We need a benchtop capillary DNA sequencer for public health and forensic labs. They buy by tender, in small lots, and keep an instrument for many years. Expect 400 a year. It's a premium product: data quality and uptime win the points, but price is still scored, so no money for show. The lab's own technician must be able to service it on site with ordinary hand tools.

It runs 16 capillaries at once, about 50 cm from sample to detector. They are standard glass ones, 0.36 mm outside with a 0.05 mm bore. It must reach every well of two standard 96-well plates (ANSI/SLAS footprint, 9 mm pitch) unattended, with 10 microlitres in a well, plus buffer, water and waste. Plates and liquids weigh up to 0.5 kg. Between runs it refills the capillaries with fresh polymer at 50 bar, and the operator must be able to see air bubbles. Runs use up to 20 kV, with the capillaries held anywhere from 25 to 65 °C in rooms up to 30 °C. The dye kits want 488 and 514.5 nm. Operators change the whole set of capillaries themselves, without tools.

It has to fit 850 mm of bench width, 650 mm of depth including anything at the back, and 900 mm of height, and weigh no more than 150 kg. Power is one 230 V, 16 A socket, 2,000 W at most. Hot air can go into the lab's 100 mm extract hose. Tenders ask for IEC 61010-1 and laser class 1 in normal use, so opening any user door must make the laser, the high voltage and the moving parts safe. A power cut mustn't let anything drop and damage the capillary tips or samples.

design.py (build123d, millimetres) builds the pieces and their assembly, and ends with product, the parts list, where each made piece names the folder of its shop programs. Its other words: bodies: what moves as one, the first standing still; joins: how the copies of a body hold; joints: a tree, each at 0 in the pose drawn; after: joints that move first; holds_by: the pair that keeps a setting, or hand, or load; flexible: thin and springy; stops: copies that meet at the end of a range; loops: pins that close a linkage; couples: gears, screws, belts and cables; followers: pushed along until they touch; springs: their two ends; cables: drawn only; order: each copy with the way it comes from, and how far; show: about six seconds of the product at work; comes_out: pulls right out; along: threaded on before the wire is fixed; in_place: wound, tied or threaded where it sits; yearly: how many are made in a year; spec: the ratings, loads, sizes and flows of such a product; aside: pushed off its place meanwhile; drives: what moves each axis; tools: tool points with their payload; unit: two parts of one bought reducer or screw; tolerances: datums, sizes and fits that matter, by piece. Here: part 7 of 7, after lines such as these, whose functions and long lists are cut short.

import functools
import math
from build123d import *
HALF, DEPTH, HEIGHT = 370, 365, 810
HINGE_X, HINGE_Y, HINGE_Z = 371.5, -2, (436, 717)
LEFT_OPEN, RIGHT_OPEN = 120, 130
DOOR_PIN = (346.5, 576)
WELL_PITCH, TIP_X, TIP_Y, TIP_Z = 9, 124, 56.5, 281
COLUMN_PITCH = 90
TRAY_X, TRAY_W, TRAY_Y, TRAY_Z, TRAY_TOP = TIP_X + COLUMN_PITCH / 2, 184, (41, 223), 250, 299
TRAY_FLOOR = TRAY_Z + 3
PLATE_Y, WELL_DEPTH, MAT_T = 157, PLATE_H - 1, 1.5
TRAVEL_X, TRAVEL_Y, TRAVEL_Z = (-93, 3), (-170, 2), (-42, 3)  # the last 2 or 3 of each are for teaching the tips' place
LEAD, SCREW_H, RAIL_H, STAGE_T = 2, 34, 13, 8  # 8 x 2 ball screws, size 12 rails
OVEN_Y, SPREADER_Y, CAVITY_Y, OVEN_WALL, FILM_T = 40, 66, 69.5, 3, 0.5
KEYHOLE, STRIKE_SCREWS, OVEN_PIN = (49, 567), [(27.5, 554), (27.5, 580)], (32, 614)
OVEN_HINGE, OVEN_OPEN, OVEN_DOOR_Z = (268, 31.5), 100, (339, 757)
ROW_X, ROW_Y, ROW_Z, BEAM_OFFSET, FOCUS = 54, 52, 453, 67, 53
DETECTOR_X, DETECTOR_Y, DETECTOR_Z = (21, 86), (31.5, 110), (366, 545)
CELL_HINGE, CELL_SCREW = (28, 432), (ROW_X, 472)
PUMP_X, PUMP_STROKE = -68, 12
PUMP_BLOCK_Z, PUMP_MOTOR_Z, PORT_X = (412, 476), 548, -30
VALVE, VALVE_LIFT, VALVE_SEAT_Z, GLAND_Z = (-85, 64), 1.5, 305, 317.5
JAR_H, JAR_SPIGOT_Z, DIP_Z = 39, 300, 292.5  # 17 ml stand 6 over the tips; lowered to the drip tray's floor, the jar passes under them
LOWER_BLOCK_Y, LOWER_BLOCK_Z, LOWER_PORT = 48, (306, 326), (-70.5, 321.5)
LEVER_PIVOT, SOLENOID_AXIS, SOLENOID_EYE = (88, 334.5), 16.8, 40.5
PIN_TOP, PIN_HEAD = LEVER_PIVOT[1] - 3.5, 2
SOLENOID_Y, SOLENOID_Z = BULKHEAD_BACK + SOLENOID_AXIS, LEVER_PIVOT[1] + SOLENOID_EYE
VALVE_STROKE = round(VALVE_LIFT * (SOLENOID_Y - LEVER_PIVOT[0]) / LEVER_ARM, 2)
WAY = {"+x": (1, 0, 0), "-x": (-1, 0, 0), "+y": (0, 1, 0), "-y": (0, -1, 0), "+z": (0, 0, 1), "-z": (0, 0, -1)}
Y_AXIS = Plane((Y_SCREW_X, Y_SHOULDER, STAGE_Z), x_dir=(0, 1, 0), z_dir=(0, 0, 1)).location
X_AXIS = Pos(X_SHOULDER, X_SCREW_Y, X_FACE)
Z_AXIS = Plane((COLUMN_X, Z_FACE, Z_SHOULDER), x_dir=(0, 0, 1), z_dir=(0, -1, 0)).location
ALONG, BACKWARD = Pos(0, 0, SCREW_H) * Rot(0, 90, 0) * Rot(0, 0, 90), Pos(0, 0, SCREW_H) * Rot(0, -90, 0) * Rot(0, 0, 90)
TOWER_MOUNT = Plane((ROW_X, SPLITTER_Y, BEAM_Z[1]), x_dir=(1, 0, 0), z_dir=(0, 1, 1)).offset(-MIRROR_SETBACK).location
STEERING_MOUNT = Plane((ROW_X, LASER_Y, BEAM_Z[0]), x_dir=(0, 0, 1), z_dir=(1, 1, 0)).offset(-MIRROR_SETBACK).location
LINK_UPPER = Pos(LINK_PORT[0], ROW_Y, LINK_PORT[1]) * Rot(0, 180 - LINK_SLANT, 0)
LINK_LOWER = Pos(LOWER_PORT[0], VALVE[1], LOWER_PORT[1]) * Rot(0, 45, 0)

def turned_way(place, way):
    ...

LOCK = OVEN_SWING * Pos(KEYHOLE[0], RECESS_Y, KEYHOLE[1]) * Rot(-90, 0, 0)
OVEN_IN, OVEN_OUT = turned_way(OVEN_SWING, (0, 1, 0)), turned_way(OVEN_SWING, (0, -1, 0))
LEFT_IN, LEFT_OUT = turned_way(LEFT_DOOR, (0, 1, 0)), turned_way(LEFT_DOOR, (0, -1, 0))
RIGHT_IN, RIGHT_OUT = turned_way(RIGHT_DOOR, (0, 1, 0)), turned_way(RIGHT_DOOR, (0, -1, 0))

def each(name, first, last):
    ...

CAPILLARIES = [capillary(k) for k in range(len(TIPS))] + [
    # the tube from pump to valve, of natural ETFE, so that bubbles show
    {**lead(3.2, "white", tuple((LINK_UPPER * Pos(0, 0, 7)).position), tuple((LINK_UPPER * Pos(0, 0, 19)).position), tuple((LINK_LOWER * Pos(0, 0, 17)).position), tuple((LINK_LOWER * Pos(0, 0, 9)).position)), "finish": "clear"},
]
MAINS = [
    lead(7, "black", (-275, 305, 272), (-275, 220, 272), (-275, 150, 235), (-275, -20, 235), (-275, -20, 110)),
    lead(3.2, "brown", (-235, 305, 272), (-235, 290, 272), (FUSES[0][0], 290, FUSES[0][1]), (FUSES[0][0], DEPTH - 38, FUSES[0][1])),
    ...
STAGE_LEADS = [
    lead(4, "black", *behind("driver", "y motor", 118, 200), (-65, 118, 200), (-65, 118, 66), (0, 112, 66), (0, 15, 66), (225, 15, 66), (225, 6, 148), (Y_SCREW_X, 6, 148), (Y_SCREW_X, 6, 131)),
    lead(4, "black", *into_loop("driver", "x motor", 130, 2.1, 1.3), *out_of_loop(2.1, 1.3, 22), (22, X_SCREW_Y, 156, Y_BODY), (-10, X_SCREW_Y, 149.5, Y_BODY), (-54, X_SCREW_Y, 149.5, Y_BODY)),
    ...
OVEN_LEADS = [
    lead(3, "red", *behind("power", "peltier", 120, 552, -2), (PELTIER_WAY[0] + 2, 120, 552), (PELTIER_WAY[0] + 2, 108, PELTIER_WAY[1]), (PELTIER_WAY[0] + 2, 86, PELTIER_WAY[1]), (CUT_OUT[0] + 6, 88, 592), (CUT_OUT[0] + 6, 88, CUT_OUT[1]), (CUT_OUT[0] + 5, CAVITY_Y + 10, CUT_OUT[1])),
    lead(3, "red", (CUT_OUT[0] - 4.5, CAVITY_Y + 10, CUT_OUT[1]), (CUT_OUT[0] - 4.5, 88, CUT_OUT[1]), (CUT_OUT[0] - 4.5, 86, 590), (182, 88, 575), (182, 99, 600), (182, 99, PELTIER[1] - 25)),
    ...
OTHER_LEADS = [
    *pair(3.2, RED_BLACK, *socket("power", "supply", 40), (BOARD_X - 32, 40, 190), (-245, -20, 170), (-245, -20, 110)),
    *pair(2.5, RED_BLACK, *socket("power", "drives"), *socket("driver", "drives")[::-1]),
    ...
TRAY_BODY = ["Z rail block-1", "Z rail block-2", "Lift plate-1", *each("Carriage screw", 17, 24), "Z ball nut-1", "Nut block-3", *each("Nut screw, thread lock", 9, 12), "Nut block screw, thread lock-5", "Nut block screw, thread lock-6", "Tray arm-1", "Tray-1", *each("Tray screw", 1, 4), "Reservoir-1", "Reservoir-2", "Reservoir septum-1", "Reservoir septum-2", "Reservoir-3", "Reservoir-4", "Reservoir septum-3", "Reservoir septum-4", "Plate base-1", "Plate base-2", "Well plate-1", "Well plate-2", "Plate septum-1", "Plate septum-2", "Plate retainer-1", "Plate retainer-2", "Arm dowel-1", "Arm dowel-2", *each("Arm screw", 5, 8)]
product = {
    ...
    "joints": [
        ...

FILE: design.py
        {"name": "y screw", "type": "hinge", "on": "frame", "moves": "y screw", "at": (Y_AXIS * ALONG).position, "axis": WAY["+y"]},
        {"name": "x screw", "type": "hinge", "on": "y carriage", "moves": "x screw", "at": (X_AXIS * ALONG).position, "axis": WAY["+x"]},
        {"name": "z screw", "type": "hinge", "on": "x carriage", "moves": "z screw", "at": (Z_AXIS * ALONG).position, "axis": WAY["+z"]},
        {"name": "pump", "type": "slide", "on": "frame", "moves": "piston", "at": [PUMP_X, ROW_Y, PUMP_BLOCK_Z[1]], "axis": WAY["-z"], "range": [0, PUMP_STROKE]},
        {"name": "pump screw", "type": "hinge", "on": "frame", "moves": "pump screw", "at": [PUMP_X, ROW_Y, PUMP_MOTOR_Z], "axis": WAY["-z"]},
        {"name": "buffer valve", "type": "slide", "on": "frame", "moves": "valve plunger", "at": [VALVE[0], SOLENOID_Y, SOLENOID_Z], "axis": WAY["+z"], "range": [0, VALVE_STROKE]},
        {"name": "valve lever", "type": "hinge", "on": "frame", "moves": "valve lever", "at": [VALVE[0], *LEVER_PIVOT], "axis": WAY["+x"]},
        {"name": "valve pin", "type": "slide", "on": "frame", "moves": "valve pin", "at": [*VALVE, LOWER_BLOCK_Z[1] - 10], "axis": WAY["+z"], "range": [-VALVE_LIFT, 0]},
        {"name": "left door", "type": "hinge", "on": "frame", "moves": "left door", "at": [-HINGE_X, HINGE_Y, HINGE_Z[0]], "axis": WAY["-z"], "range": [-LEFT_OPEN, 182 - LEFT_OPEN]},
        {"name": "right door", "type": "hinge", "on": "frame", "moves": "right door", "at": [HINGE_X, HINGE_Y, HINGE_Z[0]], "axis": WAY["+z"], "range": [-RIGHT_OPEN, 182 - RIGHT_OPEN], "after": {"oven door": -OVEN_OPEN}},
        # The oven door swings freely; when shut, a quarter turn of the lock puts its pin behind the oven's wall.
        {"name": "oven door", "type": "hinge", "on": "frame", "moves": "oven door", "at": [*OVEN_HINGE, OVEN_DOOR_Z[0]], "axis": WAY["+z"], "range": [-OVEN_OPEN, 2]},
        # With the door shut, the lock's pin runs up two ramps to its stops; with it open, friction keeps the lock where it is turned.
        {"name": "oven lock", "type": "hinge", "on": "oven door", "moves": "oven lock", "at": LOCK.position, "axis": OVEN_IN, "holds_by": ["Lock washer-1", "Oven door cover-1"]},
        {"name": "cell door", "type": "hinge", "on": "frame", "moves": "cell door", "at": [ROW_X, *CELL_HINGE], "axis": WAY["+x"], "range": [0, 170], "after": {"cell screw": 3600}, "holds_by": ["Cell door-1", "Detection block-1"]},
        {"name": "cell screw", "type": "screw", "on": "frame", "moves": "cell screw", "at": [CELL_SCREW[0], DETECTOR_Y[0], CELL_SCREW[1]], "axis": WAY["-y"], "pitch": 0.5, "range": [0, 3600], "comes_out": True},
        {"name": "oven switch", "type": "slide", "on": "frame", "moves": "oven switch", "at": [OVEN_PIN[0], OVEN_Y + 10, OVEN_PIN[1]], "axis": WAY["+y"], "range": [0, 3.5]},
        {"name": "left switch", "type": "slide", "on": "frame", "moves": "left switch", "at": [-DOOR_PIN[0], 10, DOOR_PIN[1]], "axis": WAY["+y"], "range": [0, 3.5]},
        {"name": "right switch", "type": "slide", "on": "frame", "moves": "right switch", "at": [DOOR_PIN[0], 10, DOOR_PIN[1]], "axis": WAY["+y"], "range": [0, 3.5]},
    ],
    "couples": [
        *[{"follows": f"{a} screw", "drive": f"tray {a}", "ratio": -360 / LEAD, "between": [f"{a.upper()} ball screw-1", f"{a.upper()} ball nut-1"], "unit": True} for a in "yxz"],
        {"follows": "pump screw", "drive": "pump", "ratio": -360 / LEAD, "between": ["Pump lead screw-1", "Pump nut-1"], "unit": True},
    ],
    "stops": [{"joint": "buffer valve", "at": 0, "between": ["Valve lever-1", "Lever stop-1"]}],
    "loops": [{"between": ["valve lever", "valve plunger"], "type": "slot", "along": WAY["+y"], "at": [VALVE[0], SOLENOID_Y, LEVER_PIVOT[1]], "axis": WAY["+x"]}],
    "followers": [
        {"joint": "valve pin", "between": ["Valve pin-1", "Valve adjuster, thread lock-1"], "toward": 1},
        {"joint": "oven switch", "between": ["Switch plunger-1", "Oven pin-1"], "toward": -1},
        {"joint": "left switch", "between": ["Switch plunger-2", "Door pin-1"], "toward": -1},
        {"joint": "right switch", "between": ["Switch plunger-3", "Door pin-2"], "toward": -1},
    ],
    "springs": [{"copy": "Valve spring-1", "from": ["frame", [*VALVE, GLAND_Z + 0.8]], "to": ["valve pin", [*VALVE, PIN_TOP - PIN_HEAD]]}],
    # Rails: 230 V 16 A from the inlet and its breaker feeds the 24 V supply, the laser blower (fuse T0.63A) and, by a fuse T8A,
    # the contactor and the transformer, the laser supply. 24 V 14.6 A feeds the power board; its relay, held in by the three door
    # switches in series, passes 24 V on to the drives, the shutter and the high voltage module. 5 V 1 A comes from the controller's
    # converter. Driver board: four TMC2226 stepper drivers, for the y, x and z motors (0.31 A, at which they stall at the 300 N that
    # bearings, rails and arm bear) and the pump (1 A, in closed loop on its encoder), each by its own cable. Power board: MOSFET
    # outputs for the Peltier module (5 A, behind the cut-out and a relay that reverses it to cool), cell heater (0.6 A), valve
    # solenoid, shutter, lamp and contactor coil; fused 24 V for the fans, blowers, camera and computer. Controller: inputs for the
    # four home sensors, the pump's encoder and pressure sensor, both thermistors, the buttons and the doors, which also stop the oven; outputs for the
    # status lamps, camera trigger, laser and voltage setting. The computer reads the camera, talks to the controller by its serial
    # line, and serves the network.
    "cables": CAPILLARIES + MAINS + STAGE_LEADS + OVEN_LEADS + OTHER_LEADS,
    "drives": [
        {"joint": "tray y", "by": ["Stage motor-1", "Stage motor rotor-1"], "rated": 150, "peak": 300, "speed": 40},
        {"joint": "tray x", "by": ["Stage motor-2", "Stage motor rotor-2"], "rated": 150, "peak": 300, "speed": 40},
        {"joint": "tray z", "by": ["Stage motor-3", "Stage motor rotor-3"], "rated": 150, "peak": 300, "speed": 20},
        {"joint": "pump", "by": ["Pump motor-1", "Pump lead screw-1"], "rated": 200, "peak": 260, "speed": 1},
        {"joint": "buffer valve", "by": ["Valve solenoid-1", "Solenoid plunger-1"], "rated": 15, "peak": 30, "speed": 30},  # 15 N at 2 from the pole, 30 N with the pin on its seat
    ],
    "tools": [{"on": "Tray-1", "at": [TRAY_X, PLATE_Y, TRAY_FLOOR], "payload_kg": 0.5}],
    "show": [
        {"move": {"tray z": TRAVEL_Z[0]}, "seconds": 0.6},
        {"move": {"tray x": -COLUMN_PITCH, "buffer valve": VALVE_STROKE}, "seconds": 0.8},
        {"move": {"tray z": 0, "pump": PUMP_STROKE}, "seconds": 0.7},
        {"move": {"tray z": TRAVEL_Z[0], "buffer valve": 0}, "seconds": 0.5},
        {"move": {"tray y": TIP_Y - PLATE_Y - 5 * WELL_PITCH, "pump": 0}, "seconds": 1},
        {"move": {"tray z": 0}, "seconds": 0.5},
        {"move": {"tray z": TRAVEL_Z[0]}, "seconds": 0.5},
        {"move": {"tray x": 0, "tray y": 0}, "seconds": 1},
        {"move": {"tray z": 0}, "seconds": 0.6},
    ],
    "tolerances": {"together": [["Stage base", "Base plate"], ["Tray arm", "Lift plate"]]},

    "spec": {
        "grams": 130000, "volts": 230, "watts": 2000, "size": [None, None, HEIGHT], "hot": {"Heat spreader-1": 65, "Cell heater-1": 65},
        # The liquid is a polymer in water
        "flows": [
            {"of": "water", "bar": 50, "in": [PUMP_X, ROW_Y, PUMP_BLOCK_Z[0] + 2], "out": (LINK_UPPER * Pos(0, 0, 5)).position, "bore": 0.75},
            {"of": "water", "bar": 50, "in": (LINK_LOWER * Pos(0, 0, 7)).position, "out": [*VALVE, DIP_Z + 2], "open": {"buffer valve": 0}, "shut": {"buffer valve": VALVE_STROKE}, "bore": 0.75},
        ],
    },
    "order": [
        {"put": ["Base plate-1"]},
        {"put": ["Plinth rail-1", "Plinth rail-2"], "from": WAY["-z"], "travel": 45},
        {"put": ["Plinth side-1", "Plinth side-2"], "from": WAY["-z"], "travel": 45},
        {"put": each("Foot", 1, 4), "from": WAY["-z"], "travel": 12},
        {"put": ["Stage dowel-1", "Stage dowel-2"], "from": WAY["+z"], "travel": 20},
        {"put": ["Stage base-1"], "from": WAY["+z"], "travel": 20},
        {"put": each("Stage screw", 1, 4), "from": WAY["+z"], "travel": 18},
        {"put": ["Rail dowel-1", "Rail dowel-2"], "from": WAY["+z"], "travel": 10},
        {"put": ["Y rail-1", "Y rail-2"], "from": WAY["+z"], "travel": 20},
        {"put": each("Rail screw", 1, 22), "from": WAY["+z"], "travel": 12},
        {"put": each("Y rail block", 1, 4), "from": WAY["+y"], "travel": 90},
        {"put": ["Home sensor-1"], "from": WAY["+z"], "travel": 20},
        {"put": ["Small stage screw-1"], "from": WAY["+z"], "travel": 14},
        {"group": "y carriage", "steps": [
            {"put": ["Y carriage-1"]},
            {"put": ["Rail dowel-3", "Rail dowel-4"], "from": WAY["+z"], "travel": 10},
        ]},
        {"put": ["@y carriage"], "from": WAY["+z"], "travel": 20},
        {"put": each("Carriage screw", 1, 16), "from": WAY["+z"], "travel": 10},
        {"group": "y drive", "steps": [
            {"put": ["Y ball screw-1", "Y ball nut-1"]},
            {"put": ["Nut block-1"], "from": WAY["+y"], "travel": 60},
            {"put": each("Nut screw, thread lock", 1, 4), "from": WAY["-y"], "travel": 12},
            {"group": "y bearings", "steps": [  # each is pressed in by its outer ring
                {"put": ["Drive block-1"]},
                {"put": ["Bearing inner ring-1", "Bearing outer ring-1"], "from": WAY["+y"], "travel": 10},
                {"put": ["Bearing spacer-1"], "from": WAY["-y"], "travel": 62},
                {"put": ["Bearing inner ring-2", "Bearing outer ring-2"], "from": WAY["-y"], "travel": 55},
            ]},
            {"put": ["@y bearings"], "from": WAY["-y"], "travel": 45},
            {"put": ["Bearing shim-1"], "from": WAY["-y"], "travel": 50},
            {"put": ["Lock nut, thread lock-1"], "from": WAY["-y"], "travel": 50},
            {"put": ["Coupling-1"], "from": WAY["-y"], "travel": 45},
            {"put": ["Stage motor-1", "Stage motor rotor-1"], "from": WAY["-y"], "travel": 30},
            {"put": each("Motor screw, thread lock", 1, 4), "from": WAY["+y"], "travel": 12},
            {"put": ["Set screw, thread lock-1", "Set screw, thread lock-2"], "from": WAY["+z"], "travel": 25},
            {"put": ["Bearing inner ring-3", "Bearing outer ring-3"], "from": WAY["+y"], "travel": 15},
            {"put": ["End block-1"], "from": WAY["+y"], "travel": 15},
            {"put": ["Buffer-1"], "from": WAY["+y"], "travel": 5},
            {"put": ["Buffer-2"], "from": WAY["-y"], "travel": 5},
        ]},
        {"put": ["@y drive"], "from": WAY["+z"], "travel": 70},
        {"put": each("Block screw", 1, 6), "from": WAY["+z"], "travel": 18},
        {"put": ["Nut block screw, thread lock-1", "Nut block screw, thread lock-2"], "from": WAY["+z"], "travel": 16},
        {"put": ["X rail-1", "X rail-2"], "from": WAY["+z"], "travel": 20},
        {"put": each("Rail screw", 23, 36), "from": WAY["+z"], "travel": 12},
        {"put": ["X rail block-2", "X rail block-4"], "from": WAY["-x"], "travel": 175},
        {"put": ["X rail block-1", "X rail block-3"], "from": WAY["-x"], "travel": 135},
        {"put": ["Home sensor-2"], "from": WAY["+z"], "travel": 20},
        {"put": ["Small stage screw-2"], "from": WAY["+z"], "travel": 14},
        {"put": ["X carriage-1"], "from": WAY["+z"], "travel": 20},
        {"put": each("Carriage washer", 1, 16), "from": WAY["+z"], "travel": 14},
        {"put": each("Small stage screw", 3, 18), "from": WAY["+z"], "travel": 14},
        {"group": "x drive", "steps": [
            {"put": ["X ball screw-1", "X ball nut-1"]},
            {"put": ["Nut block-2"], "from": WAY["+x"], "travel": 75},
            {"put": each("Nut screw, thread lock", 5, 8), "from": WAY["-x"], "travel": 12},
            {"group": "x bearings", "steps": [
                {"put": ["Drive block-2"]},
                {"put": ["Bearing inner ring-4", "Bearing outer ring-4"], "from": WAY["+x"], "travel": 10},
                {"put": ["Bearing spacer-2"], "from": WAY["-x"], "travel": 62},
                {"put": ["Bearing inner ring-5", "Bearing outer ring-5"], "from": WAY["-x"], "travel": 55},
            ]},
            {"put": ["@x bearings"], "from": WAY["-x"], "travel": 45},
            {"put": ["Bearing shim-2"], "from": WAY["-x"], "travel": 50},
            {"put": ["Lock nut, thread lock-2"], "from": WAY["-x"], "travel": 50},
            {"put": ["Coupling-2"], "from": WAY["-x"], "travel": 45},
            {"put": ["Stage motor-2", "Stage motor rotor-2"], "from": WAY["-x"], "travel": 30},
            {"put": each("Motor screw, thread lock", 5, 8), "from": WAY["+x"], "travel": 12},
            {"put": ["Set screw, thread lock-3", "Set screw, thread lock-4"], "from": WAY["+z"], "travel": 25},
            {"put": ["Bearing inner ring-6", "Bearing outer ring-6"], "from": WAY["+x"], "travel": 15},
            {"put": ["End block-2"], "from": WAY["+x"], "travel": 15},
            {"put": ["Buffer-3"], "from": WAY["+x"], "travel": 5},
            {"put": ["Buffer-4"], "from": WAY["-x"], "travel": 5},
        ]},
        {"put": ["@x drive"], "from": WAY["+z"], "travel": 70},
        {"put": each("Block screw", 7, 12), "from": WAY["+z"], "travel": 18},
        {"put": ["Nut block screw, thread lock-3", "Nut block screw, thread lock-4"], "from": WAY["+z"], "travel": 16},
        {"group": "z column", "steps": [
            {"put": ["Z column-1"]},
            {"put": ["Rail dowel-5", "Rail dowel-6"], "from": WAY["-y"], "travel": 10},
        ]},
        {"put": ["@z column"], "from": WAY["-y"], "travel": 20},
        {"put": each("Column screw", 1, 4), "from": WAY["-y"], "travel": 18},
        {"put": ["Z rail-1", "Z rail-2"], "from": WAY["-y"], "travel": 20},
        {"put": each("Rail screw", 37, 44), "from": WAY["-y"], "travel": 12},
        {"put": ["Z rail block-1", "Z rail block-2"], "from": WAY["+z"], "travel": 50},
        {"put": ["Home sensor-3"], "from": WAY["-y"], "travel": 20},
        {"put": ["Small stage screw-19"], "from": WAY["-y"], "travel": 14},
        {"group": "lift plate", "steps": [
            {"put": ["Lift plate-1"]},
            {"put": ["Arm dowel-1", "Arm dowel-2"], "from": WAY["+z"], "travel": 15},
        ]},
        {"put": ["@lift plate"], "from": WAY["-y"], "travel": 20},
        {"put": each("Carriage screw", 17, 24), "from": WAY["-y"], "travel": 10},
        {"group": "z drive", "steps": [
            {"put": ["Z ball screw-1", "Z ball nut-1"]},
            {"put": ["Nut block-3"], "from": WAY["+z"], "travel": 60},
            {"put": each("Nut screw, thread lock", 9, 12), "from": WAY["-z"], "travel": 12},
            {"group": "z bearings", "steps": [
                {"put": ["Drive block-3"]},
                {"put": ["Bearing inner ring-7", "Bearing outer ring-7"], "from": WAY["+z"], "travel": 10},
                {"put": ["Bearing spacer-3"], "from": WAY["-z"], "travel": 62},
                {"put": ["Bearing inner ring-8", "Bearing outer ring-8"], "from": WAY["-z"], "travel": 55},
            ]},
            {"put": ["@z bearings"], "from": WAY["-z"], "travel": 45},
            {"put": ["Bearing shim-3"], "from": WAY["-z"], "travel": 50},
            {"put": ["Lock nut, thread lock-3"], "from": WAY["-z"], "travel": 50},
            {"put": ["Coupling-3"], "from": WAY["-z"], "travel": 45},
            {"put": ["Stage motor-3", "Stage motor rotor-3"], "from": WAY["-z"], "travel": 30},
            {"put": each("Motor screw, thread lock", 9, 12), "from": WAY["+z"], "travel": 12},
            {"put": ["Set screw, thread lock-5", "Set screw, thread lock-6"], "from": WAY["-y"], "travel": 25},
            {"put": ["Buffer-5"], "from": WAY["+z"], "travel": 5},
        ]},
        {"put": ["@z drive"], "from": WAY["-y"], "travel": 70},
        {"group": "z stop", "steps": [
            {"put": ["Z stop-1"]},
            {"put": ["Buffer-6"], "from": WAY["-z"], "travel": 5},
        ]},
        {"put": ["@z stop"], "from": WAY["-y"], "travel": 30},
        {"put": each("Block screw", 13, 18), "from": WAY["-y"], "travel": 18},
        {"put": ["Nut block screw, thread lock-5", "Nut block screw, thread lock-6"], "from": WAY["-y"], "travel": 16},
        {"put": each("Cover post", 1, 4), "from": WAY["+z"], "travel": 20},
        {"group": "stage cover", "steps": [
            {"put": ["Stage cover-1"]},
            {"put": ["Clip nut-1"], "from": WAY["+z"], "travel": 6},
            {"put": each("Clip nut", 2, 4), "from": WAY["-z"], "travel": 6},
            {"put": ["Cable grommet-7", "Cable trough-1", "Cable clip-5"], "from": WAY["+z"], "travel": 20},
            {"put": ["Trough screw-1", "Trough screw-2", "Clip screw-3"], "from": WAY["+z"], "travel": 30},
            {"put": ["Cable clip-1"], "from": WAY["-z"], "travel": 20},
            {"put": ["Panel screw-1"], "from": WAY["-z"], "travel": 10},
        ]},
        {"put": ["@stage cover"], "from": WAY["+z"], "travel": 160},
        {"put": each("Panel screw", 2, 5), "from": WAY["+z"], "travel": 10},
        {"put": ["Cable clip-4"], "path": [[0, 2, 0], [0, 0, 130]]},
        {"put": ["Clip post-1"], "from": WAY["+y"], "travel": 10},
        {"put": ["Cable clip-3"], "from": WAY["+y"], "travel": 20},
        {"put": ["Clip screw-1", "Clip screw-2"], "from": WAY["+y"], "travel": 10},
        {"group": "well", "steps": [
            {"group": "liner", "steps": [
                {"put": ["Well liner-1"]},
                {"put": ["Small clinch nut-1", "Small clinch nut-2"], "from": WAY["+x"], "travel": 6},
                {"put": ["Small clinch nut-3", "Small clinch nut-4"], "from": WAY["-x"], "travel": 6},
            ]},
            {"put": ["@liner"]},
            {"group": "left well wall", "steps": [
                {"put": ["Left well wall-1"]},
                {"put": ["Clinch nut-1"], "from": WAY["+x"], "travel": 6},
            ]},
            {"put": ["@left well wall"], "from": WAY["-x"], "travel": 20},
            {"group": "right well wall", "steps": [
                {"put": ["Right well wall-1"]},
                {"put": ["Small clinch nut-5", "Small clinch nut-6"], "from": WAY["+x"], "travel": 6},
            ]},
            {"put": ["@right well wall"], "from": WAY["+x"], "travel": 20},
            {"put": ["Cable clip-2"], "from": WAY["-x"], "travel": 20},
            {"put": ["Panel screw-6"], "from": WAY["-x"], "travel": 10},
            {"put": ["Small screw-1", "Small screw-2"], "from": WAY["-x"], "travel": 8},
            {"put": ["Small screw-3", "Small screw-4"], "from": WAY["+x"], "travel": 8},
            {"put": ["Wire grommet-1"], "from": WAY["+x"], "travel": 20},
            {"put": ["Lamp channel-1"], "from": WAY["-x"], "travel": 20},
            {"put": ["Small screw-5", "Small screw-6"], "from": WAY["-x"], "travel": 8},
            {"put": ["Lamp-1"], "from": WAY["+z"], "travel": 20},
        ]},
        {"put": ["@well"], "from": WAY["+z"], "travel": 270},
        {"put": each("Frame screw", 1, 4), "from": WAY["+z"], "travel": 10},
        {"put": ["Tray arm-1"], "path": [[0, 0, 5.5], [0, -60, 0]]},
        {"put": each("Arm screw", 5, 8), "from": WAY["+z"], "travel": 16},
        {"put": ["Tray-1"], "from": WAY["+z"], "travel": 70},
        {"put": each("Tray screw", 1, 4), "from": WAY["+z"], "travel": 10},
        # The load goes in here for the stages' trial; the user changes it from above, with the tray driven down and forward.
        {"put": ["Reservoir-1", "Reservoir-2"], "from": WAY["+z"], "travel": 35},
        {"put": ["Reservoir septum-1", "Reservoir septum-2"], "from": WAY["+z"], "travel": 20},
        {"put": ["Reservoir-3", "Reservoir-4"], "from": WAY["+z"], "travel": 35},
        {"put": ["Reservoir septum-3", "Reservoir septum-4"], "from": WAY["+z"], "travel": 20},
        {"put": ["Plate base-1", "Plate base-2"], "from": WAY["+z"], "travel": 50},
        {"put": ["Well plate-1", "Well plate-2"], "from": WAY["+z"], "travel": 30},
        {"put": ["Plate septum-1", "Plate septum-2"], "from": WAY["+z"], "travel": 20},
        {"put": ["Plate retainer-1"], "from": WAY["+z"], "travel": 25},
        {"put": ["Plate retainer-2"], "from": WAY["+z"], "travel": 25},
        {"put": ["Transformer-1"], "from": WAY["+z"], "travel": 40},
        {"put": each("Frame screw", 5, 8), "from": WAY["+z"], "travel": 10},
        {"put": ["Laser supply-1"], "from": WAY["+z"], "travel": 40},
        {"put": each("Frame screw", 9, 12), "from": WAY["+z"], "travel": 10},
        {"put": ["Low voltage supply-1"], "from": WAY["+z"], "travel": 40},
        {"put": each("Frame screw", 13, 16), "from": WAY["+z"], "travel": 10},
        {"put": ["Contactor-1"], "from": WAY["+z"], "travel": 40},
        {"put": ["Frame screw-17", "Frame screw-18"], "from": WAY["+z"], "travel": 10},
        {"put": ["Toothed washer-1"], "from": WAY["+z"], "travel": 12},
        {"put": ["Earth tag-1"], "from": WAY["+z"], "travel": 12},
        {"put": ["Earth lock washer-1"], "from": WAY["+z"], "travel": 12},
        {"put": ["Panel screw-7"], "from": WAY["+z"], "travel": 10},
        {"put": ["Bench leg-1"], "from": WAY["+z"], "travel": 20},
        {"put": ["Leg screw-1"], "from": WAY["-z"], "travel": 18},
        {"group": "left frame", "steps": [
            {"put": ["Left frame-1"]},
            {"put": each("Clinch nut", 2, 9), "from": WAY["+y"], "travel": 6},
            {"put": each("Clinch nut", 10, 15), "from": WAY["-y"], "travel": 6},
        ]},
        {"put": ["@left frame"], "from": WAY["-x"], "travel": 60},
        {"put": each("Frame screw", 22, 24), "from": WAY["+z"], "travel": 10},
        {"group": "shelf", "steps": [
            {"put": ["Shelf-1"]},
            {"put": ["Clinch nut-30", "Clinch nut-31"], "from": WAY["+x"], "travel": 6},
            {"put": ["Clinch nut-32", "Clinch nut-33"], "from": WAY["-x"], "travel": 6},
            {"put": each("Clinch nut", 34, 41), "from": WAY["-z"], "travel": 6},
            {"put": ["Loom grommet-1"], "from": WAY["+z"], "travel": 6},
        ]},
        {"put": ["@shelf"], "from": WAY["+y"], "travel": 240},
        {"put": ["Frame screw-25", "Frame screw-26"], "from": WAY["-x"], "travel": 10},
        {"group": "bulkhead", "steps": [
            {"put": ["Bulkhead-1"]},
            {"put": each("Clinch nut", 42, 45), "from": WAY["+x"], "travel": 6},
            {"put": each("Clinch nut", 46, 48), "from": WAY["-x"], "travel": 6},
            {"put": each("Clinch nut", 49, 56), "from": WAY["+y"], "travel": 6},
            {"put": each("Clinch nut", 57, 60), "from": WAY["-y"], "travel": 6},
            {"put": each("Small clinch nut", 7, 14), "from": WAY["+y"], "travel": 6},
            {"put": ["Clinch stud-1", "Clinch stud-2"], "from": WAY["-y"], "travel": 12},
            {"put": each("Loom grommet", 2, 6), "from": WAY["+y"], "travel": 6},
            {"put": each("Board standoff", 1, 12), "from": WAY["+y"], "travel": 20},
            {"put": each("Cable grommet", 1, 6), "from": WAY["+y"], "travel": 20},
            {"put": each("Wire grommet", 2, 6), "from": WAY["+y"], "travel": 20},
            {"group": "pump", "steps": [
                {"put": ["Pump block-1"]},
                {"put": ["Piston seal-1"], "from": WAY["+z"], "travel": 20},
                {"group": "trap", "steps": [
                    {"put": ["Trap ring-1"]},
                    {"put": ["Trap seal-1"], "from": WAY["+z"], "travel": 6},
                ]},
                {"put": ["@trap"], "from": WAY["+z"], "travel": 20},
                {"put": ["Piston seal-2"], "from": WAY["+z"], "travel": 20},
                {"put": ["Check valve-1"], "from": WAY["-z"], "travel": 20},
                {"put": ["Luer plug-1", "Luer plug-2"], "from": WAY["-y"], "travel": 20},
                {"put": ["Luer plug-3"], "from": WAY["-x"], "travel": 20},
                {"put": ["Pressure sensor-1"], "from": WAY["-x"], "travel": 20},
                {"put": ["Upper tube fitting-1"], "from": [0.5736, 0.0, -0.8192], "travel": 20},
                {"put": ["Pump frame-1"], "from": WAY["+z"], "travel": 20},
                {"put": each("Pump block screw", 1, 4), "from": WAY["+z"], "travel": 85},
                {"group": "piston", "steps": [
                    {"put": ["Piston carrier-1"]},
                    {"put": ["Piston-1"], "from": WAY["-z"], "travel": 20},
                ]},
                {"put": ["@piston"], "from": WAY["+z"], "travel": 100},
                {"put": ["Guide pin-1"], "from": WAY["+y"], "travel": 45},
                {"put": ["Pump nut-1"], "from": WAY["+z"], "travel": 35},
                {"put": ["Nut screw, thread lock-13", "Nut screw, thread lock-14"], "from": WAY["+z"], "travel": 12},
                {"put": ["Pump motor-1", "Pump lead screw-1"], "from": WAY["+z"], "travel": 45},
                {"put": each("Pump motor screw, thread lock", 1, 4), "from": WAY["+z"], "travel": 42},
                {"put": ["Pump sensor, thread lock-1"], "from": WAY["+y"], "travel": 40},
            ]},
            {"put": ["@pump"], "from": WAY["-y"], "travel": 80},
            {"put": each("Wall screw, thread lock", 1, 4), "from": WAY["+y"], "travel": 14},
            {"group": "valve mount", "steps": [
                {"put": ["Valve mount-1"]},
                {"put": ["Lower block-1"], "from": WAY["-y"], "travel": 45},
                {"put": ["Block washer-1", "Block washer-2"], "from": WAY["-y"], "travel": 20},
                {"put": ["Lower block screw-1", "Lower block screw-2"], "from": WAY["-y"], "travel": 47},
                {"put": ["Valve seal-1"], "from": WAY["+z"], "travel": 20},
                {"put": ["Seal washer-1"], "from": WAY["+z"], "travel": 20},
                {"put": ["Valve gland-1"], "from": WAY["+z"], "travel": 20},
                {"put": ["Valve spring-1"], "from": WAY["+z"], "travel": 20},
                {"put": ["Valve pin-1"], "from": WAY["+z"], "travel": 30},
                {"put": ["Valve lever-1"], "from": WAY["+y"], "travel": 45},
                {"put": ["Lever pivot-1", "Lever stop-1"], "from": WAY["+x"], "travel": 50},
                {"put": ["Valve adjuster, thread lock-1"], "from": WAY["+z"], "travel": 10},  # it is set once the solenoid is on
                {"put": ["Lower tube fitting-1"], "from": [0.7071, 0.0, 0.7071], "travel": 20},
                {"put": ["Anode-1"], "from": WAY["+z"], "travel": 60},
                {"put": ["Dip tube-1"], "from": WAY["-z"], "travel": 20},
                {"put": ["Jar seal-1"], "from": WAY["-z"], "travel": 35},
            ]},
            {"put": ["@valve mount"], "from": WAY["-y"], "travel": 60},
            {"put": ["Pump deck-1"], "from": WAY["-y"], "travel": 120},
            {"put": ["Small screw-7", "Small screw-8"], "from": WAY["-y"], "travel": 8},
            {"put": ["Bottle clip-1"], "from": WAY["-y"], "travel": 20},
            {"put": ["Guide holder-1"], "from": WAY["-y"], "travel": 20},
            {"put": ["Array guide-1"], "from": WAY["-y"], "travel": 20},
            {"put": ["Guide screw-1", "Guide screw-2"], "from": WAY["+y"], "travel": 52},
            {"put": each("Mount screw", 1, 4), "from": WAY["+y"], "travel": 12},
            {"put": ["Valve solenoid-1", "Solenoid plunger-1"], "from": WAY["+y"], "travel": 35},
            {"put": ["Solenoid nut-1", "Solenoid nut-2"], "from": WAY["+y"], "travel": 20},
            {"put": ["Plunger pin-1"], "from": WAY["+x"], "travel": 20},
            {"group": "oven", "steps": [
                {"put": ["Oven body-1"]},
                {"put": ["Door switch-1", "Switch plunger-1"], "from": WAY["+y"], "travel": 40},
                {"group": "spreader", "steps": [
                    {"put": ["Heat spreader-1"]},
                    {"put": ["Spreader film-1"], "from": WAY["-y"], "travel": 20},
                    {"put": ["Peltier block-1"], "from": WAY["+y"], "travel": 20},
                    {"put": ["Thermal cut-out-1"], "from": WAY["+y"], "travel": 20},
                ]},
                {"put": ["@spreader"], "from": WAY["-y"], "travel": 45},
                {"put": ["Oven insulation-1"], "from": WAY["+y"], "travel": 35},
                {"put": ["Oven thermistor-1"], "from": WAY["-y"], "travel": 20},
                {"put": ["Blower grommet-1"], "from": WAY["-y"], "travel": 20},
                {"put": ["Small blower-1"], "from": WAY["-y"], "travel": 30},
                {"put": ["Large blower-1"], "from": WAY["-y"], "travel": 30},
                {"put": each("Blower screw", 1, 4), "from": WAY["-y"], "travel": 22},
                {"put": ["Exit plate-1"], "from": WAY["-y"], "travel": 35},
                {"put": ["Air guide-1"], "from": WAY["-y"], "travel": 20},
                {"put": ["Guide buffer-1"], "from": WAY["-y"], "travel": 30},
                {"put": ["Strike plate-1"], "from": WAY["-y"], "travel": 20},
                {"put": ["Small sunk screw-1", "Small sunk screw-2"], "from": WAY["-y"], "travel": 12},
            ]},
            {"put": ["@oven"], "from": WAY["-y"], "travel": 70},
            {"put": each("Panel screw", 8, 11), "from": WAY["-y"], "travel": 10},
            {"put": ["Peltier module-1"], "from": WAY["+y"], "travel": 20},
            {"put": ["Heat sink-1"], "from": WAY["+y"], "travel": 20},
            {"put": each("Peltier washer", 1, 4), "from": WAY["-y"], "travel": 20},
            {"put": each("Peltier spring", 1, 4), "from": WAY["-y"], "travel": 20},
            {"put": each("Peltier screw", 1, 4), "from": WAY["-y"], "travel": 52},
            {"put": ["Toothed washer-3"], "from": WAY["+z"], "travel": 12},
            {"put": ["Earth tag-3"], "from": WAY["+z"], "travel": 12},
            {"put": ["Earth lock washer-3"], "from": WAY["+z"], "travel": 12},
            {"put": ["Earth screw-1"], "from": WAY["+z"], "travel": 10},
            {"group": "fan cover", "steps": [
                {"put": ["Fan cover-1"]},
                {"put": ["Fan cover post-1"], "from": WAY["+y"], "travel": 20},
            ]},
            {"put": ["@fan cover"], "from": WAY["-y"], "travel": 30},
            {"put": ["Post screw-1"], "from": WAY["-y"], "travel": 32},
            {"put": ["Small sunk screw-3", "Small sunk screw-4"], "from": WAY["-y"], "travel": 12},
            {"put": each("Fan post", 1, 4), "from": WAY["+y"], "travel": 20},
            {"put": ["Fan-1"], "from": WAY["+y"], "travel": 20},
            {"put": each("Fan screw", 1, 4), "from": WAY["+y"], "travel": 32},
            {"put": ["Upper bracket-1"], "from": WAY["-y"], "travel": 20},
            {"put": ["Lower bracket-1"], "from": WAY["-y"], "travel": 20},
            {"put": each("Frame screw", 39, 42), "from": WAY["-y"], "travel": 10},
            {"group": "oven door", "steps": [
                {"put": ["Oven door-1"]},
                {"put": ["Hinge rod-1"], "from": WAY["+z"], "travel": 430},
                {"put": ["Hinge washer-1"], "from": WAY["-z"], "travel": 20},
                {"put": ["Hinge washer-2"], "from": WAY["+z"], "travel": 20},
                {"put": ["Door insulation-1"], "from": OVEN_OUT, "travel": 20},
                {"put": ["Oven door cover-1"], "from": OVEN_OUT, "travel": 30},
                {"put": each("Door screw", 1, 3), "from": OVEN_IN, "travel": 15},
                {"put": ["Door panel-1"], "from": OVEN_IN, "travel": 20},
                {"put": ["Door pad-1", "Exit shield-1"], "from": OVEN_IN, "travel": 20},
                {"put": ["Oven gasket-1"], "from": OVEN_IN, "travel": 20},
                {"put": ["Oven pin-1"], "from": OVEN_IN, "travel": 20},
                {"put": ["Oven pin nut-1"], "from": OVEN_IN, "travel": 10},
                {"put": ["Lock bush-1"], "from": OVEN_IN, "travel": 20},
                {"put": ["Lock spindle-1"], "from": OVEN_IN, "travel": 40},
                {"put": ["Lock pin-1"], "from": [-0.1736, 0.9848, 0.0], "travel": 32},
                {"put": ["Lock washer-1"], "from": OVEN_OUT, "travel": 20},
                {"put": ["Lock knob-1"], "from": OVEN_OUT, "travel": 20},
                {"put": ["Set screw, thread lock-7"], "from": WAY["+z"], "travel": 15},
            ]},
            {"put": ["@oven door"], "from": WAY["-y"], "travel": 60},
            {"put": ["Sunk screw-1"], "from": WAY["+z"], "travel": 10},
            {"put": ["Sunk screw-2"], "from": WAY["-z"], "travel": 10},
        ]},
        {"put": ["@bulkhead"], "from": WAY["+z"], "travel": 760},
        {"put": each("Frame screw", 43, 46), "from": WAY["-x"], "travel": 10},
        {"group": "right frame", "steps": [
            {"put": ["Right frame-1"]},
            {"put": each("Clinch nut", 16, 23), "from": WAY["+y"], "travel": 6},
            {"put": each("Clinch nut", 24, 29), "from": WAY["-y"], "travel": 6},
        ]},
        {"put": ["@right frame"], "from": WAY["+x"], "travel": 60},
        {"put": each("Frame screw", 19, 21), "from": WAY["+z"], "travel": 10},
        {"put": each("Frame screw", 47, 49), "from": WAY["+x"], "travel": 10},
        {"put": ["Frame screw-27", "Frame screw-28"], "from": WAY["+x"], "travel": 10},
        {"put": ["High voltage supply-1"], "from": WAY["+z"], "travel": 40},
        {"put": each("Frame screw", 29, 32), "path": [[0, 0, 60], [0, 220, 0]]},
        {"group": "optics", "steps": [
            {"put": ["Optical base-1"]},
            {"group": "beam path", "steps": [
                {"put": ["Beam tower-1"]},
                {"put": ["Long beam tube-1"], "from": WAY["+y"], "travel": 20},
                {"put": ["Steering block-1"], "from": WAY["+y"], "travel": 20},
                {"put": ["Short beam tube-1"], "from": WAY["-x"], "travel": 20},
            ]},
            {"put": ["@beam path"], "from": WAY["+z"], "travel": 30},
            {"put": each("Tower screw", 1, 4), "from": WAY["-z"], "travel": 20},
        ]},
        {"put": ["@optics"], "from": WAY["+z"], "travel": 490},
        {"group": "mirror 3", "steps": [
            {"put": ["Mirror holder-1"]},
            {"put": ["Beam splitter-1"], "from": [0.0, 0.7071, 0.7071], "travel": 20},
        ]},
        {"put": ["@mirror 3"], "from": WAY["-x"], "travel": 50},
        {"put": ["Holder screw-1", "Holder screw-2"], "from": WAY["-x"], "travel": 10},
        {"group": "mirror 4", "steps": [
            {"put": ["Mirror mount-1"]},
            {"put": ["Mirror-1"], "from": turned_way(TOWER_MOUNT, WAY["-z"]), "travel": 20},
        ]},
        {"put": ["@mirror 4"], "from": turned_way(TOWER_MOUNT, WAY["+z"]), "travel": 20},
        {"put": ["Holder screw-3", "Holder screw-4"], "from": turned_way(TOWER_MOUNT, WAY["+z"]), "travel": 10},
        {"group": "mirror 5", "steps": [
            {"put": ["Mirror mount-2"]},
            {"put": ["Mirror-2"], "from": turned_way(STEERING_MOUNT, WAY["-z"]), "travel": 20},
        ]},
        {"put": ["@mirror 5"], "from": turned_way(STEERING_MOUNT, WAY["+z"]), "travel": 20},
        {"put": ["Holder screw-5", "Holder screw-6"], "from": turned_way(STEERING_MOUNT, WAY["+z"]), "travel": 10},
        {"put": ["Shutter-1"], "from": WAY["-x"], "travel": 20},
        {"put": ["Frame screw-33", "Frame screw-34"], "from": WAY["+z"], "travel": 10},
        {"put": each("Bench screw", 1, 4), "from": WAY["+z"], "travel": 22},
        {"put": ["Long bench screw-1"], "from": WAY["+z"], "travel": 27},
        {"put": ["Laser head-1"], "from": WAY["+z"], "travel": 60},
        {"put": each("Arm screw", 1, 4), "from": WAY["+z"], "travel": 16},
        {"put": each("Blower mount", 1, 4), "from": WAY["+z"], "travel": 10},
        {"put": ["Duct gasket-1"], "from": WAY["+z"], "travel": 20},
        {"put": ["Laser blower-1"], "from": WAY["+z"], "travel": 20},
        {"put": each("Frame screw", 35, 38), "from": WAY["+z"], "travel": 10},
        {"group": "detector", "steps": [
            {"put": ["Detection block-1"]},
            {"put": ["Focusing lens-1"], "from": WAY["+z"], "travel": 45},
            {"put": ["Focusing lens-2"], "from": WAY["-z"], "travel": 45},
            {"put": ["Bore plug-1"], "from": WAY["-z"], "travel": 20},
            {"put": ["Bore plug-2"], "from": WAY["+z"], "travel": 20},
            {"group": "mirror 1", "steps": [
                {"put": ["Mirror holder-2"]},
                {"put": ["Mirror-3"], "from": [0.0, 0.7071, 0.7071], "travel": 20},
            ]},
            {"put": ["@mirror 1"], "from": WAY["-x"], "travel": 50},
            {"put": ["Holder screw-7", "Holder screw-8"], "from": WAY["-x"], "travel": 10},
            {"group": "mirror 2", "steps": [
                {"put": ["Mirror holder-3"]},
                {"put": ["Mirror-4"], "from": [0.0, 0.7071, -0.7071], "travel": 20},
            ]},
            {"put": ["@mirror 2"], "from": WAY["-x"], "travel": 50},
            {"put": ["Holder screw-9", "Holder screw-10"], "from": WAY["-x"], "travel": 10},
            {"put": ["Toothed washer-4"], "from": WAY["-x"], "travel": 12},
            {"put": ["Earth tag-4"], "from": WAY["-x"], "travel": 12},
            {"put": ["Earth lock washer-4"], "from": WAY["-x"], "travel": 12},
            {"put": ["Earth screw-2"], "from": WAY["-x"], "travel": 10},
            {"put": ["Collection lens-1"], "from": WAY["+y"], "travel": 40},
            {"put": ["Detector dowel-1", "Detector dowel-2"], "from": WAY["+y"], "travel": 15},
            {"put": ["Cell insulator-1"], "from": WAY["-y"], "travel": 40},
            {"group": "cell holder", "steps": [
                {"put": ["Cell holder-1"]},
                {"put": ["Cell heater-1"], "from": WAY["+x"], "travel": 35},
            ]},
            {"put": ["@cell holder"], "from": WAY["-y"], "travel": 40},
            {"put": ["Cell holder screw-1", "Cell holder screw-2"], "from": WAY["-y"], "travel": 42},
            {"put": ["Lower detector cover-1"], "from": WAY["-y"], "travel": 20},
            {"put": ["Upper detector cover-1"], "from": WAY["-y"], "travel": 20},
            {"put": each("Detector screw", 1, 4), "from": WAY["-y"], "travel": 8},
            {"put": ["Hinge strip-1"], "from": WAY["-y"], "travel": 20},
            {"put": ["Window cell-1"], "from": WAY["-y"], "travel": 35},
            {"group": "cell door", "steps": [
                {"put": ["Cell door-1"]},
                {"put": ["Cell pad-1", "Cell pad-2"], "from": WAY["+y"], "travel": 20},
            ]},
            {"put": ["@cell door"], "from": WAY["-y"], "travel": 30},
            {"put": ["Cell hinge pin-1"], "from": WAY["-x"], "travel": 20},
            {"put": ["Cell hinge pin-2"], "from": WAY["+x"], "travel": 20},
            {"put": ["Cell screw-1"], "from": WAY["-y"], "travel": 20},
        ]},
        {"put": ["@detector"], "from": WAY["-y"], "travel": 100},
        {"put": each("Detection block screw", 1, 4), "from": WAY["+y"], "travel": 47},
        {"group": "spectrograph", "steps": [
            {"put": ["Spectrograph barrel-1"]},
            {"put": ["Notch filter-1"], "from": WAY["+y"], "travel": 105},
            {"put": ["Grating-1"], "from": WAY["+y"], "travel": 105},
            {"put": ["Set screw, thread lock-10"], "from": WAY["+z"], "travel": 15},
            {"put": ["Imaging lens-1"], "from": WAY["+y"], "travel": 105},
            {"put": ["Focus washer-1"], "from": WAY["+z"], "travel": 10},
            {"put": ["Focus screw-1"], "from": WAY["+z"], "travel": 12},
        ]},
        {"put": ["@spectrograph"], "path": [[0, 6, 0], [0, 0, 400]]},
        {"put": each("Barrel screw", 1, 4), "from": WAY["+y"], "travel": 110},
        {"put": ["Camera-1"], "from": WAY["+y"], "travel": 20},
        {"put": ["Set screw, thread lock-8"], "from": WAY["-x"], "travel": 20},
        {"put": ["Set screw, thread lock-9"], "from": WAY["+x"], "travel": 20},
        {"group": "array head", "steps": [
            {"put": ["Array head-1"]},
            {"put": ["Head potting-1"], "in_place": "poured"},
            {"put": ["Ferrule-1"], "from": WAY["+x"], "travel": 30},
            {"put": ["Array knob-1"], "from": WAY["+x"], "travel": 30},
        ]},
        {"put": ["@array head"], "path": [[10.5, 0, 0], [0, -60, 0]]},
        {"put": each("Comb", 1, 4), "from": WAY["-y"], "travel": 20},
        {"group": "socket", "steps": [
            {"put": ["High voltage contact-1"]},
            {"put": ["Contact seal-1"], "from": WAY["-y"], "travel": 20},
        ]},
        {"put": ["@socket"], "from": WAY["+y"], "travel": 45},
        {"put": each("Wire saddle", 1, 6), "from": WAY["+y"], "travel": 5},
        {"group": "header", "steps": [  # array head, window cell, combs and header hang together on the capillaries and go in as one array
            {"put": ["Load header-1"]},
            {"group": "electrodes", "steps": [
                {"put": ["Common plate-1"]},
                {"put": each("Electrode", 1, 16), "from": WAY["+z"], "travel": 85},
            ]},
            {"put": ["@electrodes"], "from": WAY["+z"], "travel": 100},
            {"put": ["Header contact-1"], "from": WAY["+y"], "travel": 30},
            {"put": ["Potting-1"], "in_place": "poured"},
        ]},
        {"put": ["@header"], "from": WAY["-y"], "travel": 60, "aside": {copy: [0, 0, TRAVEL_Z[0]] for copy in TRAY_BODY}},  # with the tray lowered
        {"put": ["Header latch-1", "Header latch-2"], "from": WAY["-y"], "travel": 20},
        {"put": ["Drip bracket-1"], "from": WAY["-y"], "travel": 90},
        {"put": ["Post screw-2", "Post screw-3"], "from": WAY["-y"], "travel": 10},
        {"put": ["Small drip tray-1"], "from": WAY["+z"], "travel": 14},
        {"put": ["Port plug-1"], "from": WAY["+z"], "travel": 20},
        {"group": "pump cover", "steps": [
            {"put": ["Pump cover-1"]},
            {"put": ["Pump cover top-1"], "from": WAY["+z"], "travel": 20},
        ]},
        {"put": ["@pump cover"], "from": WAY["-y"], "travel": 90},
        {"put": each("Small screw", 9, 12), "from": WAY["-y"], "travel": 8},
        {"put": ["Driver board-1"], "from": WAY["-y"], "travel": 100},
        {"put": ["Power board-1"], "from": WAY["-y"], "travel": 100},
        {"put": ["Controller board-1"], "from": WAY["-y"], "travel": 100},
        {"put": each("Small screw", 13, 24), "from": WAY["-y"], "travel": 8},
        {"put": ["Right cover-1"], "from": WAY["+z"], "travel": 550},
        {"group": "top beam", "steps": [
            {"put": ["Top beam-1"]},
            {"put": ["Clinch nut-61", "Clinch nut-62"], "from": WAY["+x"], "travel": 6},
            {"put": ["Clinch nut-63", "Clinch nut-64"], "from": WAY["-x"], "travel": 6},
            {"put": each("Clinch nut", 65, 68), "from": WAY["+y"], "travel": 6},
        ]},
        {"put": ["@top beam"], "from": WAY["+z"], "travel": 40},
        {"put": ["Frame screw-50", "Frame screw-51"], "from": WAY["-x"], "travel": 10},
        {"put": ["Frame screw-52", "Frame screw-53"], "from": WAY["+x"], "travel": 10},
        {"group": "left switch", "steps": [
            {"put": ["Door switch-2", "Switch plunger-2"]},
            {"put": ["Switch nut-1"], "from": WAY["-y"], "travel": 10},
        ]},
        {"put": ["@left switch"], "from": WAY["+y"], "travel": 40},
        {"group": "right switch", "steps": [
            {"put": ["Door switch-3", "Switch plunger-3"]},
            {"put": ["Switch nut-2"], "from": WAY["-y"], "travel": 10},
        ]},
        {"put": ["@right switch"], "from": WAY["+y"], "travel": 40},
        {"group": "rear panel", "steps": [
            {"put": ["Rear panel-1"]},
            {"put": each("Small clinch nut", 15, 22), "from": WAY["-y"], "travel": 6},
            {"put": each("Clinch stud", 3, 7), "from": WAY["+y"], "travel": 12},
            {"put": ["Toothed washer-2"], "from": WAY["-y"], "travel": 12},
            {"put": ["Earth tag-2"], "from": WAY["-y"], "travel": 12},
            {"put": ["Earth lock washer-2"], "from": WAY["-y"], "travel": 12},
            {"put": ["Panel nut-1"], "from": WAY["-y"], "travel": 20},
            {"group": "exhaust", "steps": [
                {"put": ["Exhaust box-1"]},
                {"put": ["Exhaust floor-1"], "from": WAY["-z"], "travel": 20},
                {"put": ["Exhaust flange-1"], "from": WAY["+z"], "travel": 20},
                {"put": ["Exhaust duct-1"], "from": WAY["+z"], "travel": 20},
            ]},
            {"put": ["@exhaust"], "from": WAY["+y"], "travel": 20},
            {"put": each("Small screw", 25, 28), "from": WAY["+y"], "travel": 8},
            {"put": ["Mains inlet-1"], "from": WAY["+y"], "travel": 70},
            {"put": ["Ethernet port-1"], "from": WAY["+y"], "travel": 45},
            {"put": each("Post screw", 4, 7), "from": WAY["+y"], "travel": 10},
            {"put": ["Fan-2"], "from": WAY["-y"], "travel": 20},
            {"put": each("Fan screw", 5, 8), "from": WAY["+y"], "travel": 32},
            {"put": ["Computer-1"], "from": WAY["-y"], "travel": 20},
            {"put": each("Panel nut", 2, 9), "from": WAY["-y"], "travel": 20},
            {"put": ["Transformer fuse-1", "Blower fuse-1"], "from": WAY["+y"], "travel": 45},
        ]},
        {"put": ["@rear panel"], "from": WAY["+y"], "travel": 80},
        {"put": each("Panel screw", 12, 17), "from": WAY["+y"], "travel": 10},
        {"put": ["Left cheek-1"], "from": WAY["-x"], "travel": 60},
        {"put": ["Right cheek-1"], "from": WAY["+x"], "travel": 60},
        {"put": each("Panel screw", 18, 21), "from": WAY["+y"], "travel": 10},
        {"put": ["Top cover-1"], "from": WAY["+z"], "travel": 40},
        {"put": ["Panel screw-22", "Panel screw-23"], "from": WAY["+y"], "travel": 10},
        {"put": ["Catch plate-1", "Catch plate-2"], "from": WAY["-y"], "travel": 20},
        {"group": "left cover", "steps": [
            {"put": ["Left cover-1"]},
            {"put": ["Access plug-1", "Access plug-2"], "from": WAY["+x"], "travel": 20},
        ]},
        {"put": ["@left cover"], "from": WAY["-y"], "travel": 120},
        {"put": each("Sunk screw", 3, 14), "from": WAY["-y"], "travel": 10},
        {"group": "front cover", "steps": [
            {"put": ["Front cover-1"]},
            {"put": ["Push button-1", "Push button-2"], "from": WAY["-y"], "travel": 35},
            {"put": each("Status lamp", 1, 3), "from": WAY["-y"], "travel": 20},
        ]},
        {"put": ["@front cover"], "from": WAY["-y"], "travel": 160},
        {"put": each("Frame screw", 54, 56), "from": WAY["+z"], "travel": 200},
        {"group": "apron", "steps": [
            {"put": ["Apron-1"]},
            {"put": ["Small insert-1", "Small insert-2"], "from": WAY["-x"], "travel": 6},
            {"put": ["Small insert-3", "Small insert-4"], "from": WAY["+x"], "travel": 6},
            {"put": ["Tray button-1"], "from": WAY["-y"], "travel": 20},
        ]},
        {"put": ["@apron"], "from": WAY["+z"], "travel": 60},
        {"put": ["Small screw-29", "Small screw-30"], "from": WAY["-x"], "travel": 8},
        {"put": ["Small screw-31", "Small screw-32"], "from": WAY["+x"], "travel": 8},
        {"put": ["Hinge body-1", "Hinge body-2", "Hinge arm-1", "Hinge arm-2"], "from": WAY["-y"], "travel": 30},
        {"put": each("Sunk screw", 15, 18), "from": WAY["-y"], "travel": 10},
        {"group": "left door", "steps": [
            {"put": ["Left door-1"]},
            {"put": each("Insert", 1, 4), "from": LEFT_IN, "travel": 20},
            {"put": ["Hinge plate-1", "Hinge plate-2"], "from": LEFT_IN, "travel": 20},
            {"put": each("Hinge screw", 1, 4), "from": LEFT_IN, "travel": 12},
            {"put": ["Door pin-1"], "from": LEFT_IN, "travel": 20},
            {"put": ["Door magnet-1"], "from": LEFT_IN, "travel": 20},
            {"put": ["Pump window-1"], "from": LEFT_IN, "travel": 20},
        ]},
        {"put": ["@left door"], "from": LEFT_OUT, "travel": 40},
        {"put": each("Hinge screw", 5, 8), "from": LEFT_IN, "travel": 12},
        {"put": ["Hinge body-3", "Hinge body-4", "Hinge arm-3", "Hinge arm-4"], "from": WAY["-y"], "travel": 30},
        {"put": each("Sunk screw", 19, 22), "from": WAY["-y"], "travel": 10},
        {"group": "right door", "steps": [
            {"put": ["Right door-1"]},
            {"put": each("Insert", 5, 8), "from": RIGHT_IN, "travel": 20},
            {"put": ["Hinge plate-3", "Hinge plate-4"], "from": RIGHT_IN, "travel": 20},
            {"put": each("Hinge screw", 9, 12), "from": RIGHT_IN, "travel": 12},
            {"put": ["Door pin-2"], "from": RIGHT_IN, "travel": 20},
            {"put": ["Door magnet-2"], "from": RIGHT_IN, "travel": 20},
            {"put": ["Door window-1"], "from": RIGHT_IN, "travel": 20},
            {"put": ["Window frame-1"], "from": RIGHT_IN, "travel": 20},
            {"put": each("Window screw", 1, 2), "from": RIGHT_IN, "travel": 14},
        ]},
        {"put": ["@right door"], "from": RIGHT_OUT, "travel": 40},
        {"put": each("Hinge screw", 13, 16), "from": RIGHT_IN, "travel": 12},
        # The user takes jar and drip tray out the same way, the jar first and upright.
        {"put": ["Large drip tray-1"], "path": [[0, 0, 18.3], [0, -120, 0]]},
        {"put": ["Anode jar-1"], "path": [[0, 0, -15.3], [0, -34, 0], [0, 0, 25], [0, -80, 0]]},
    ],
}
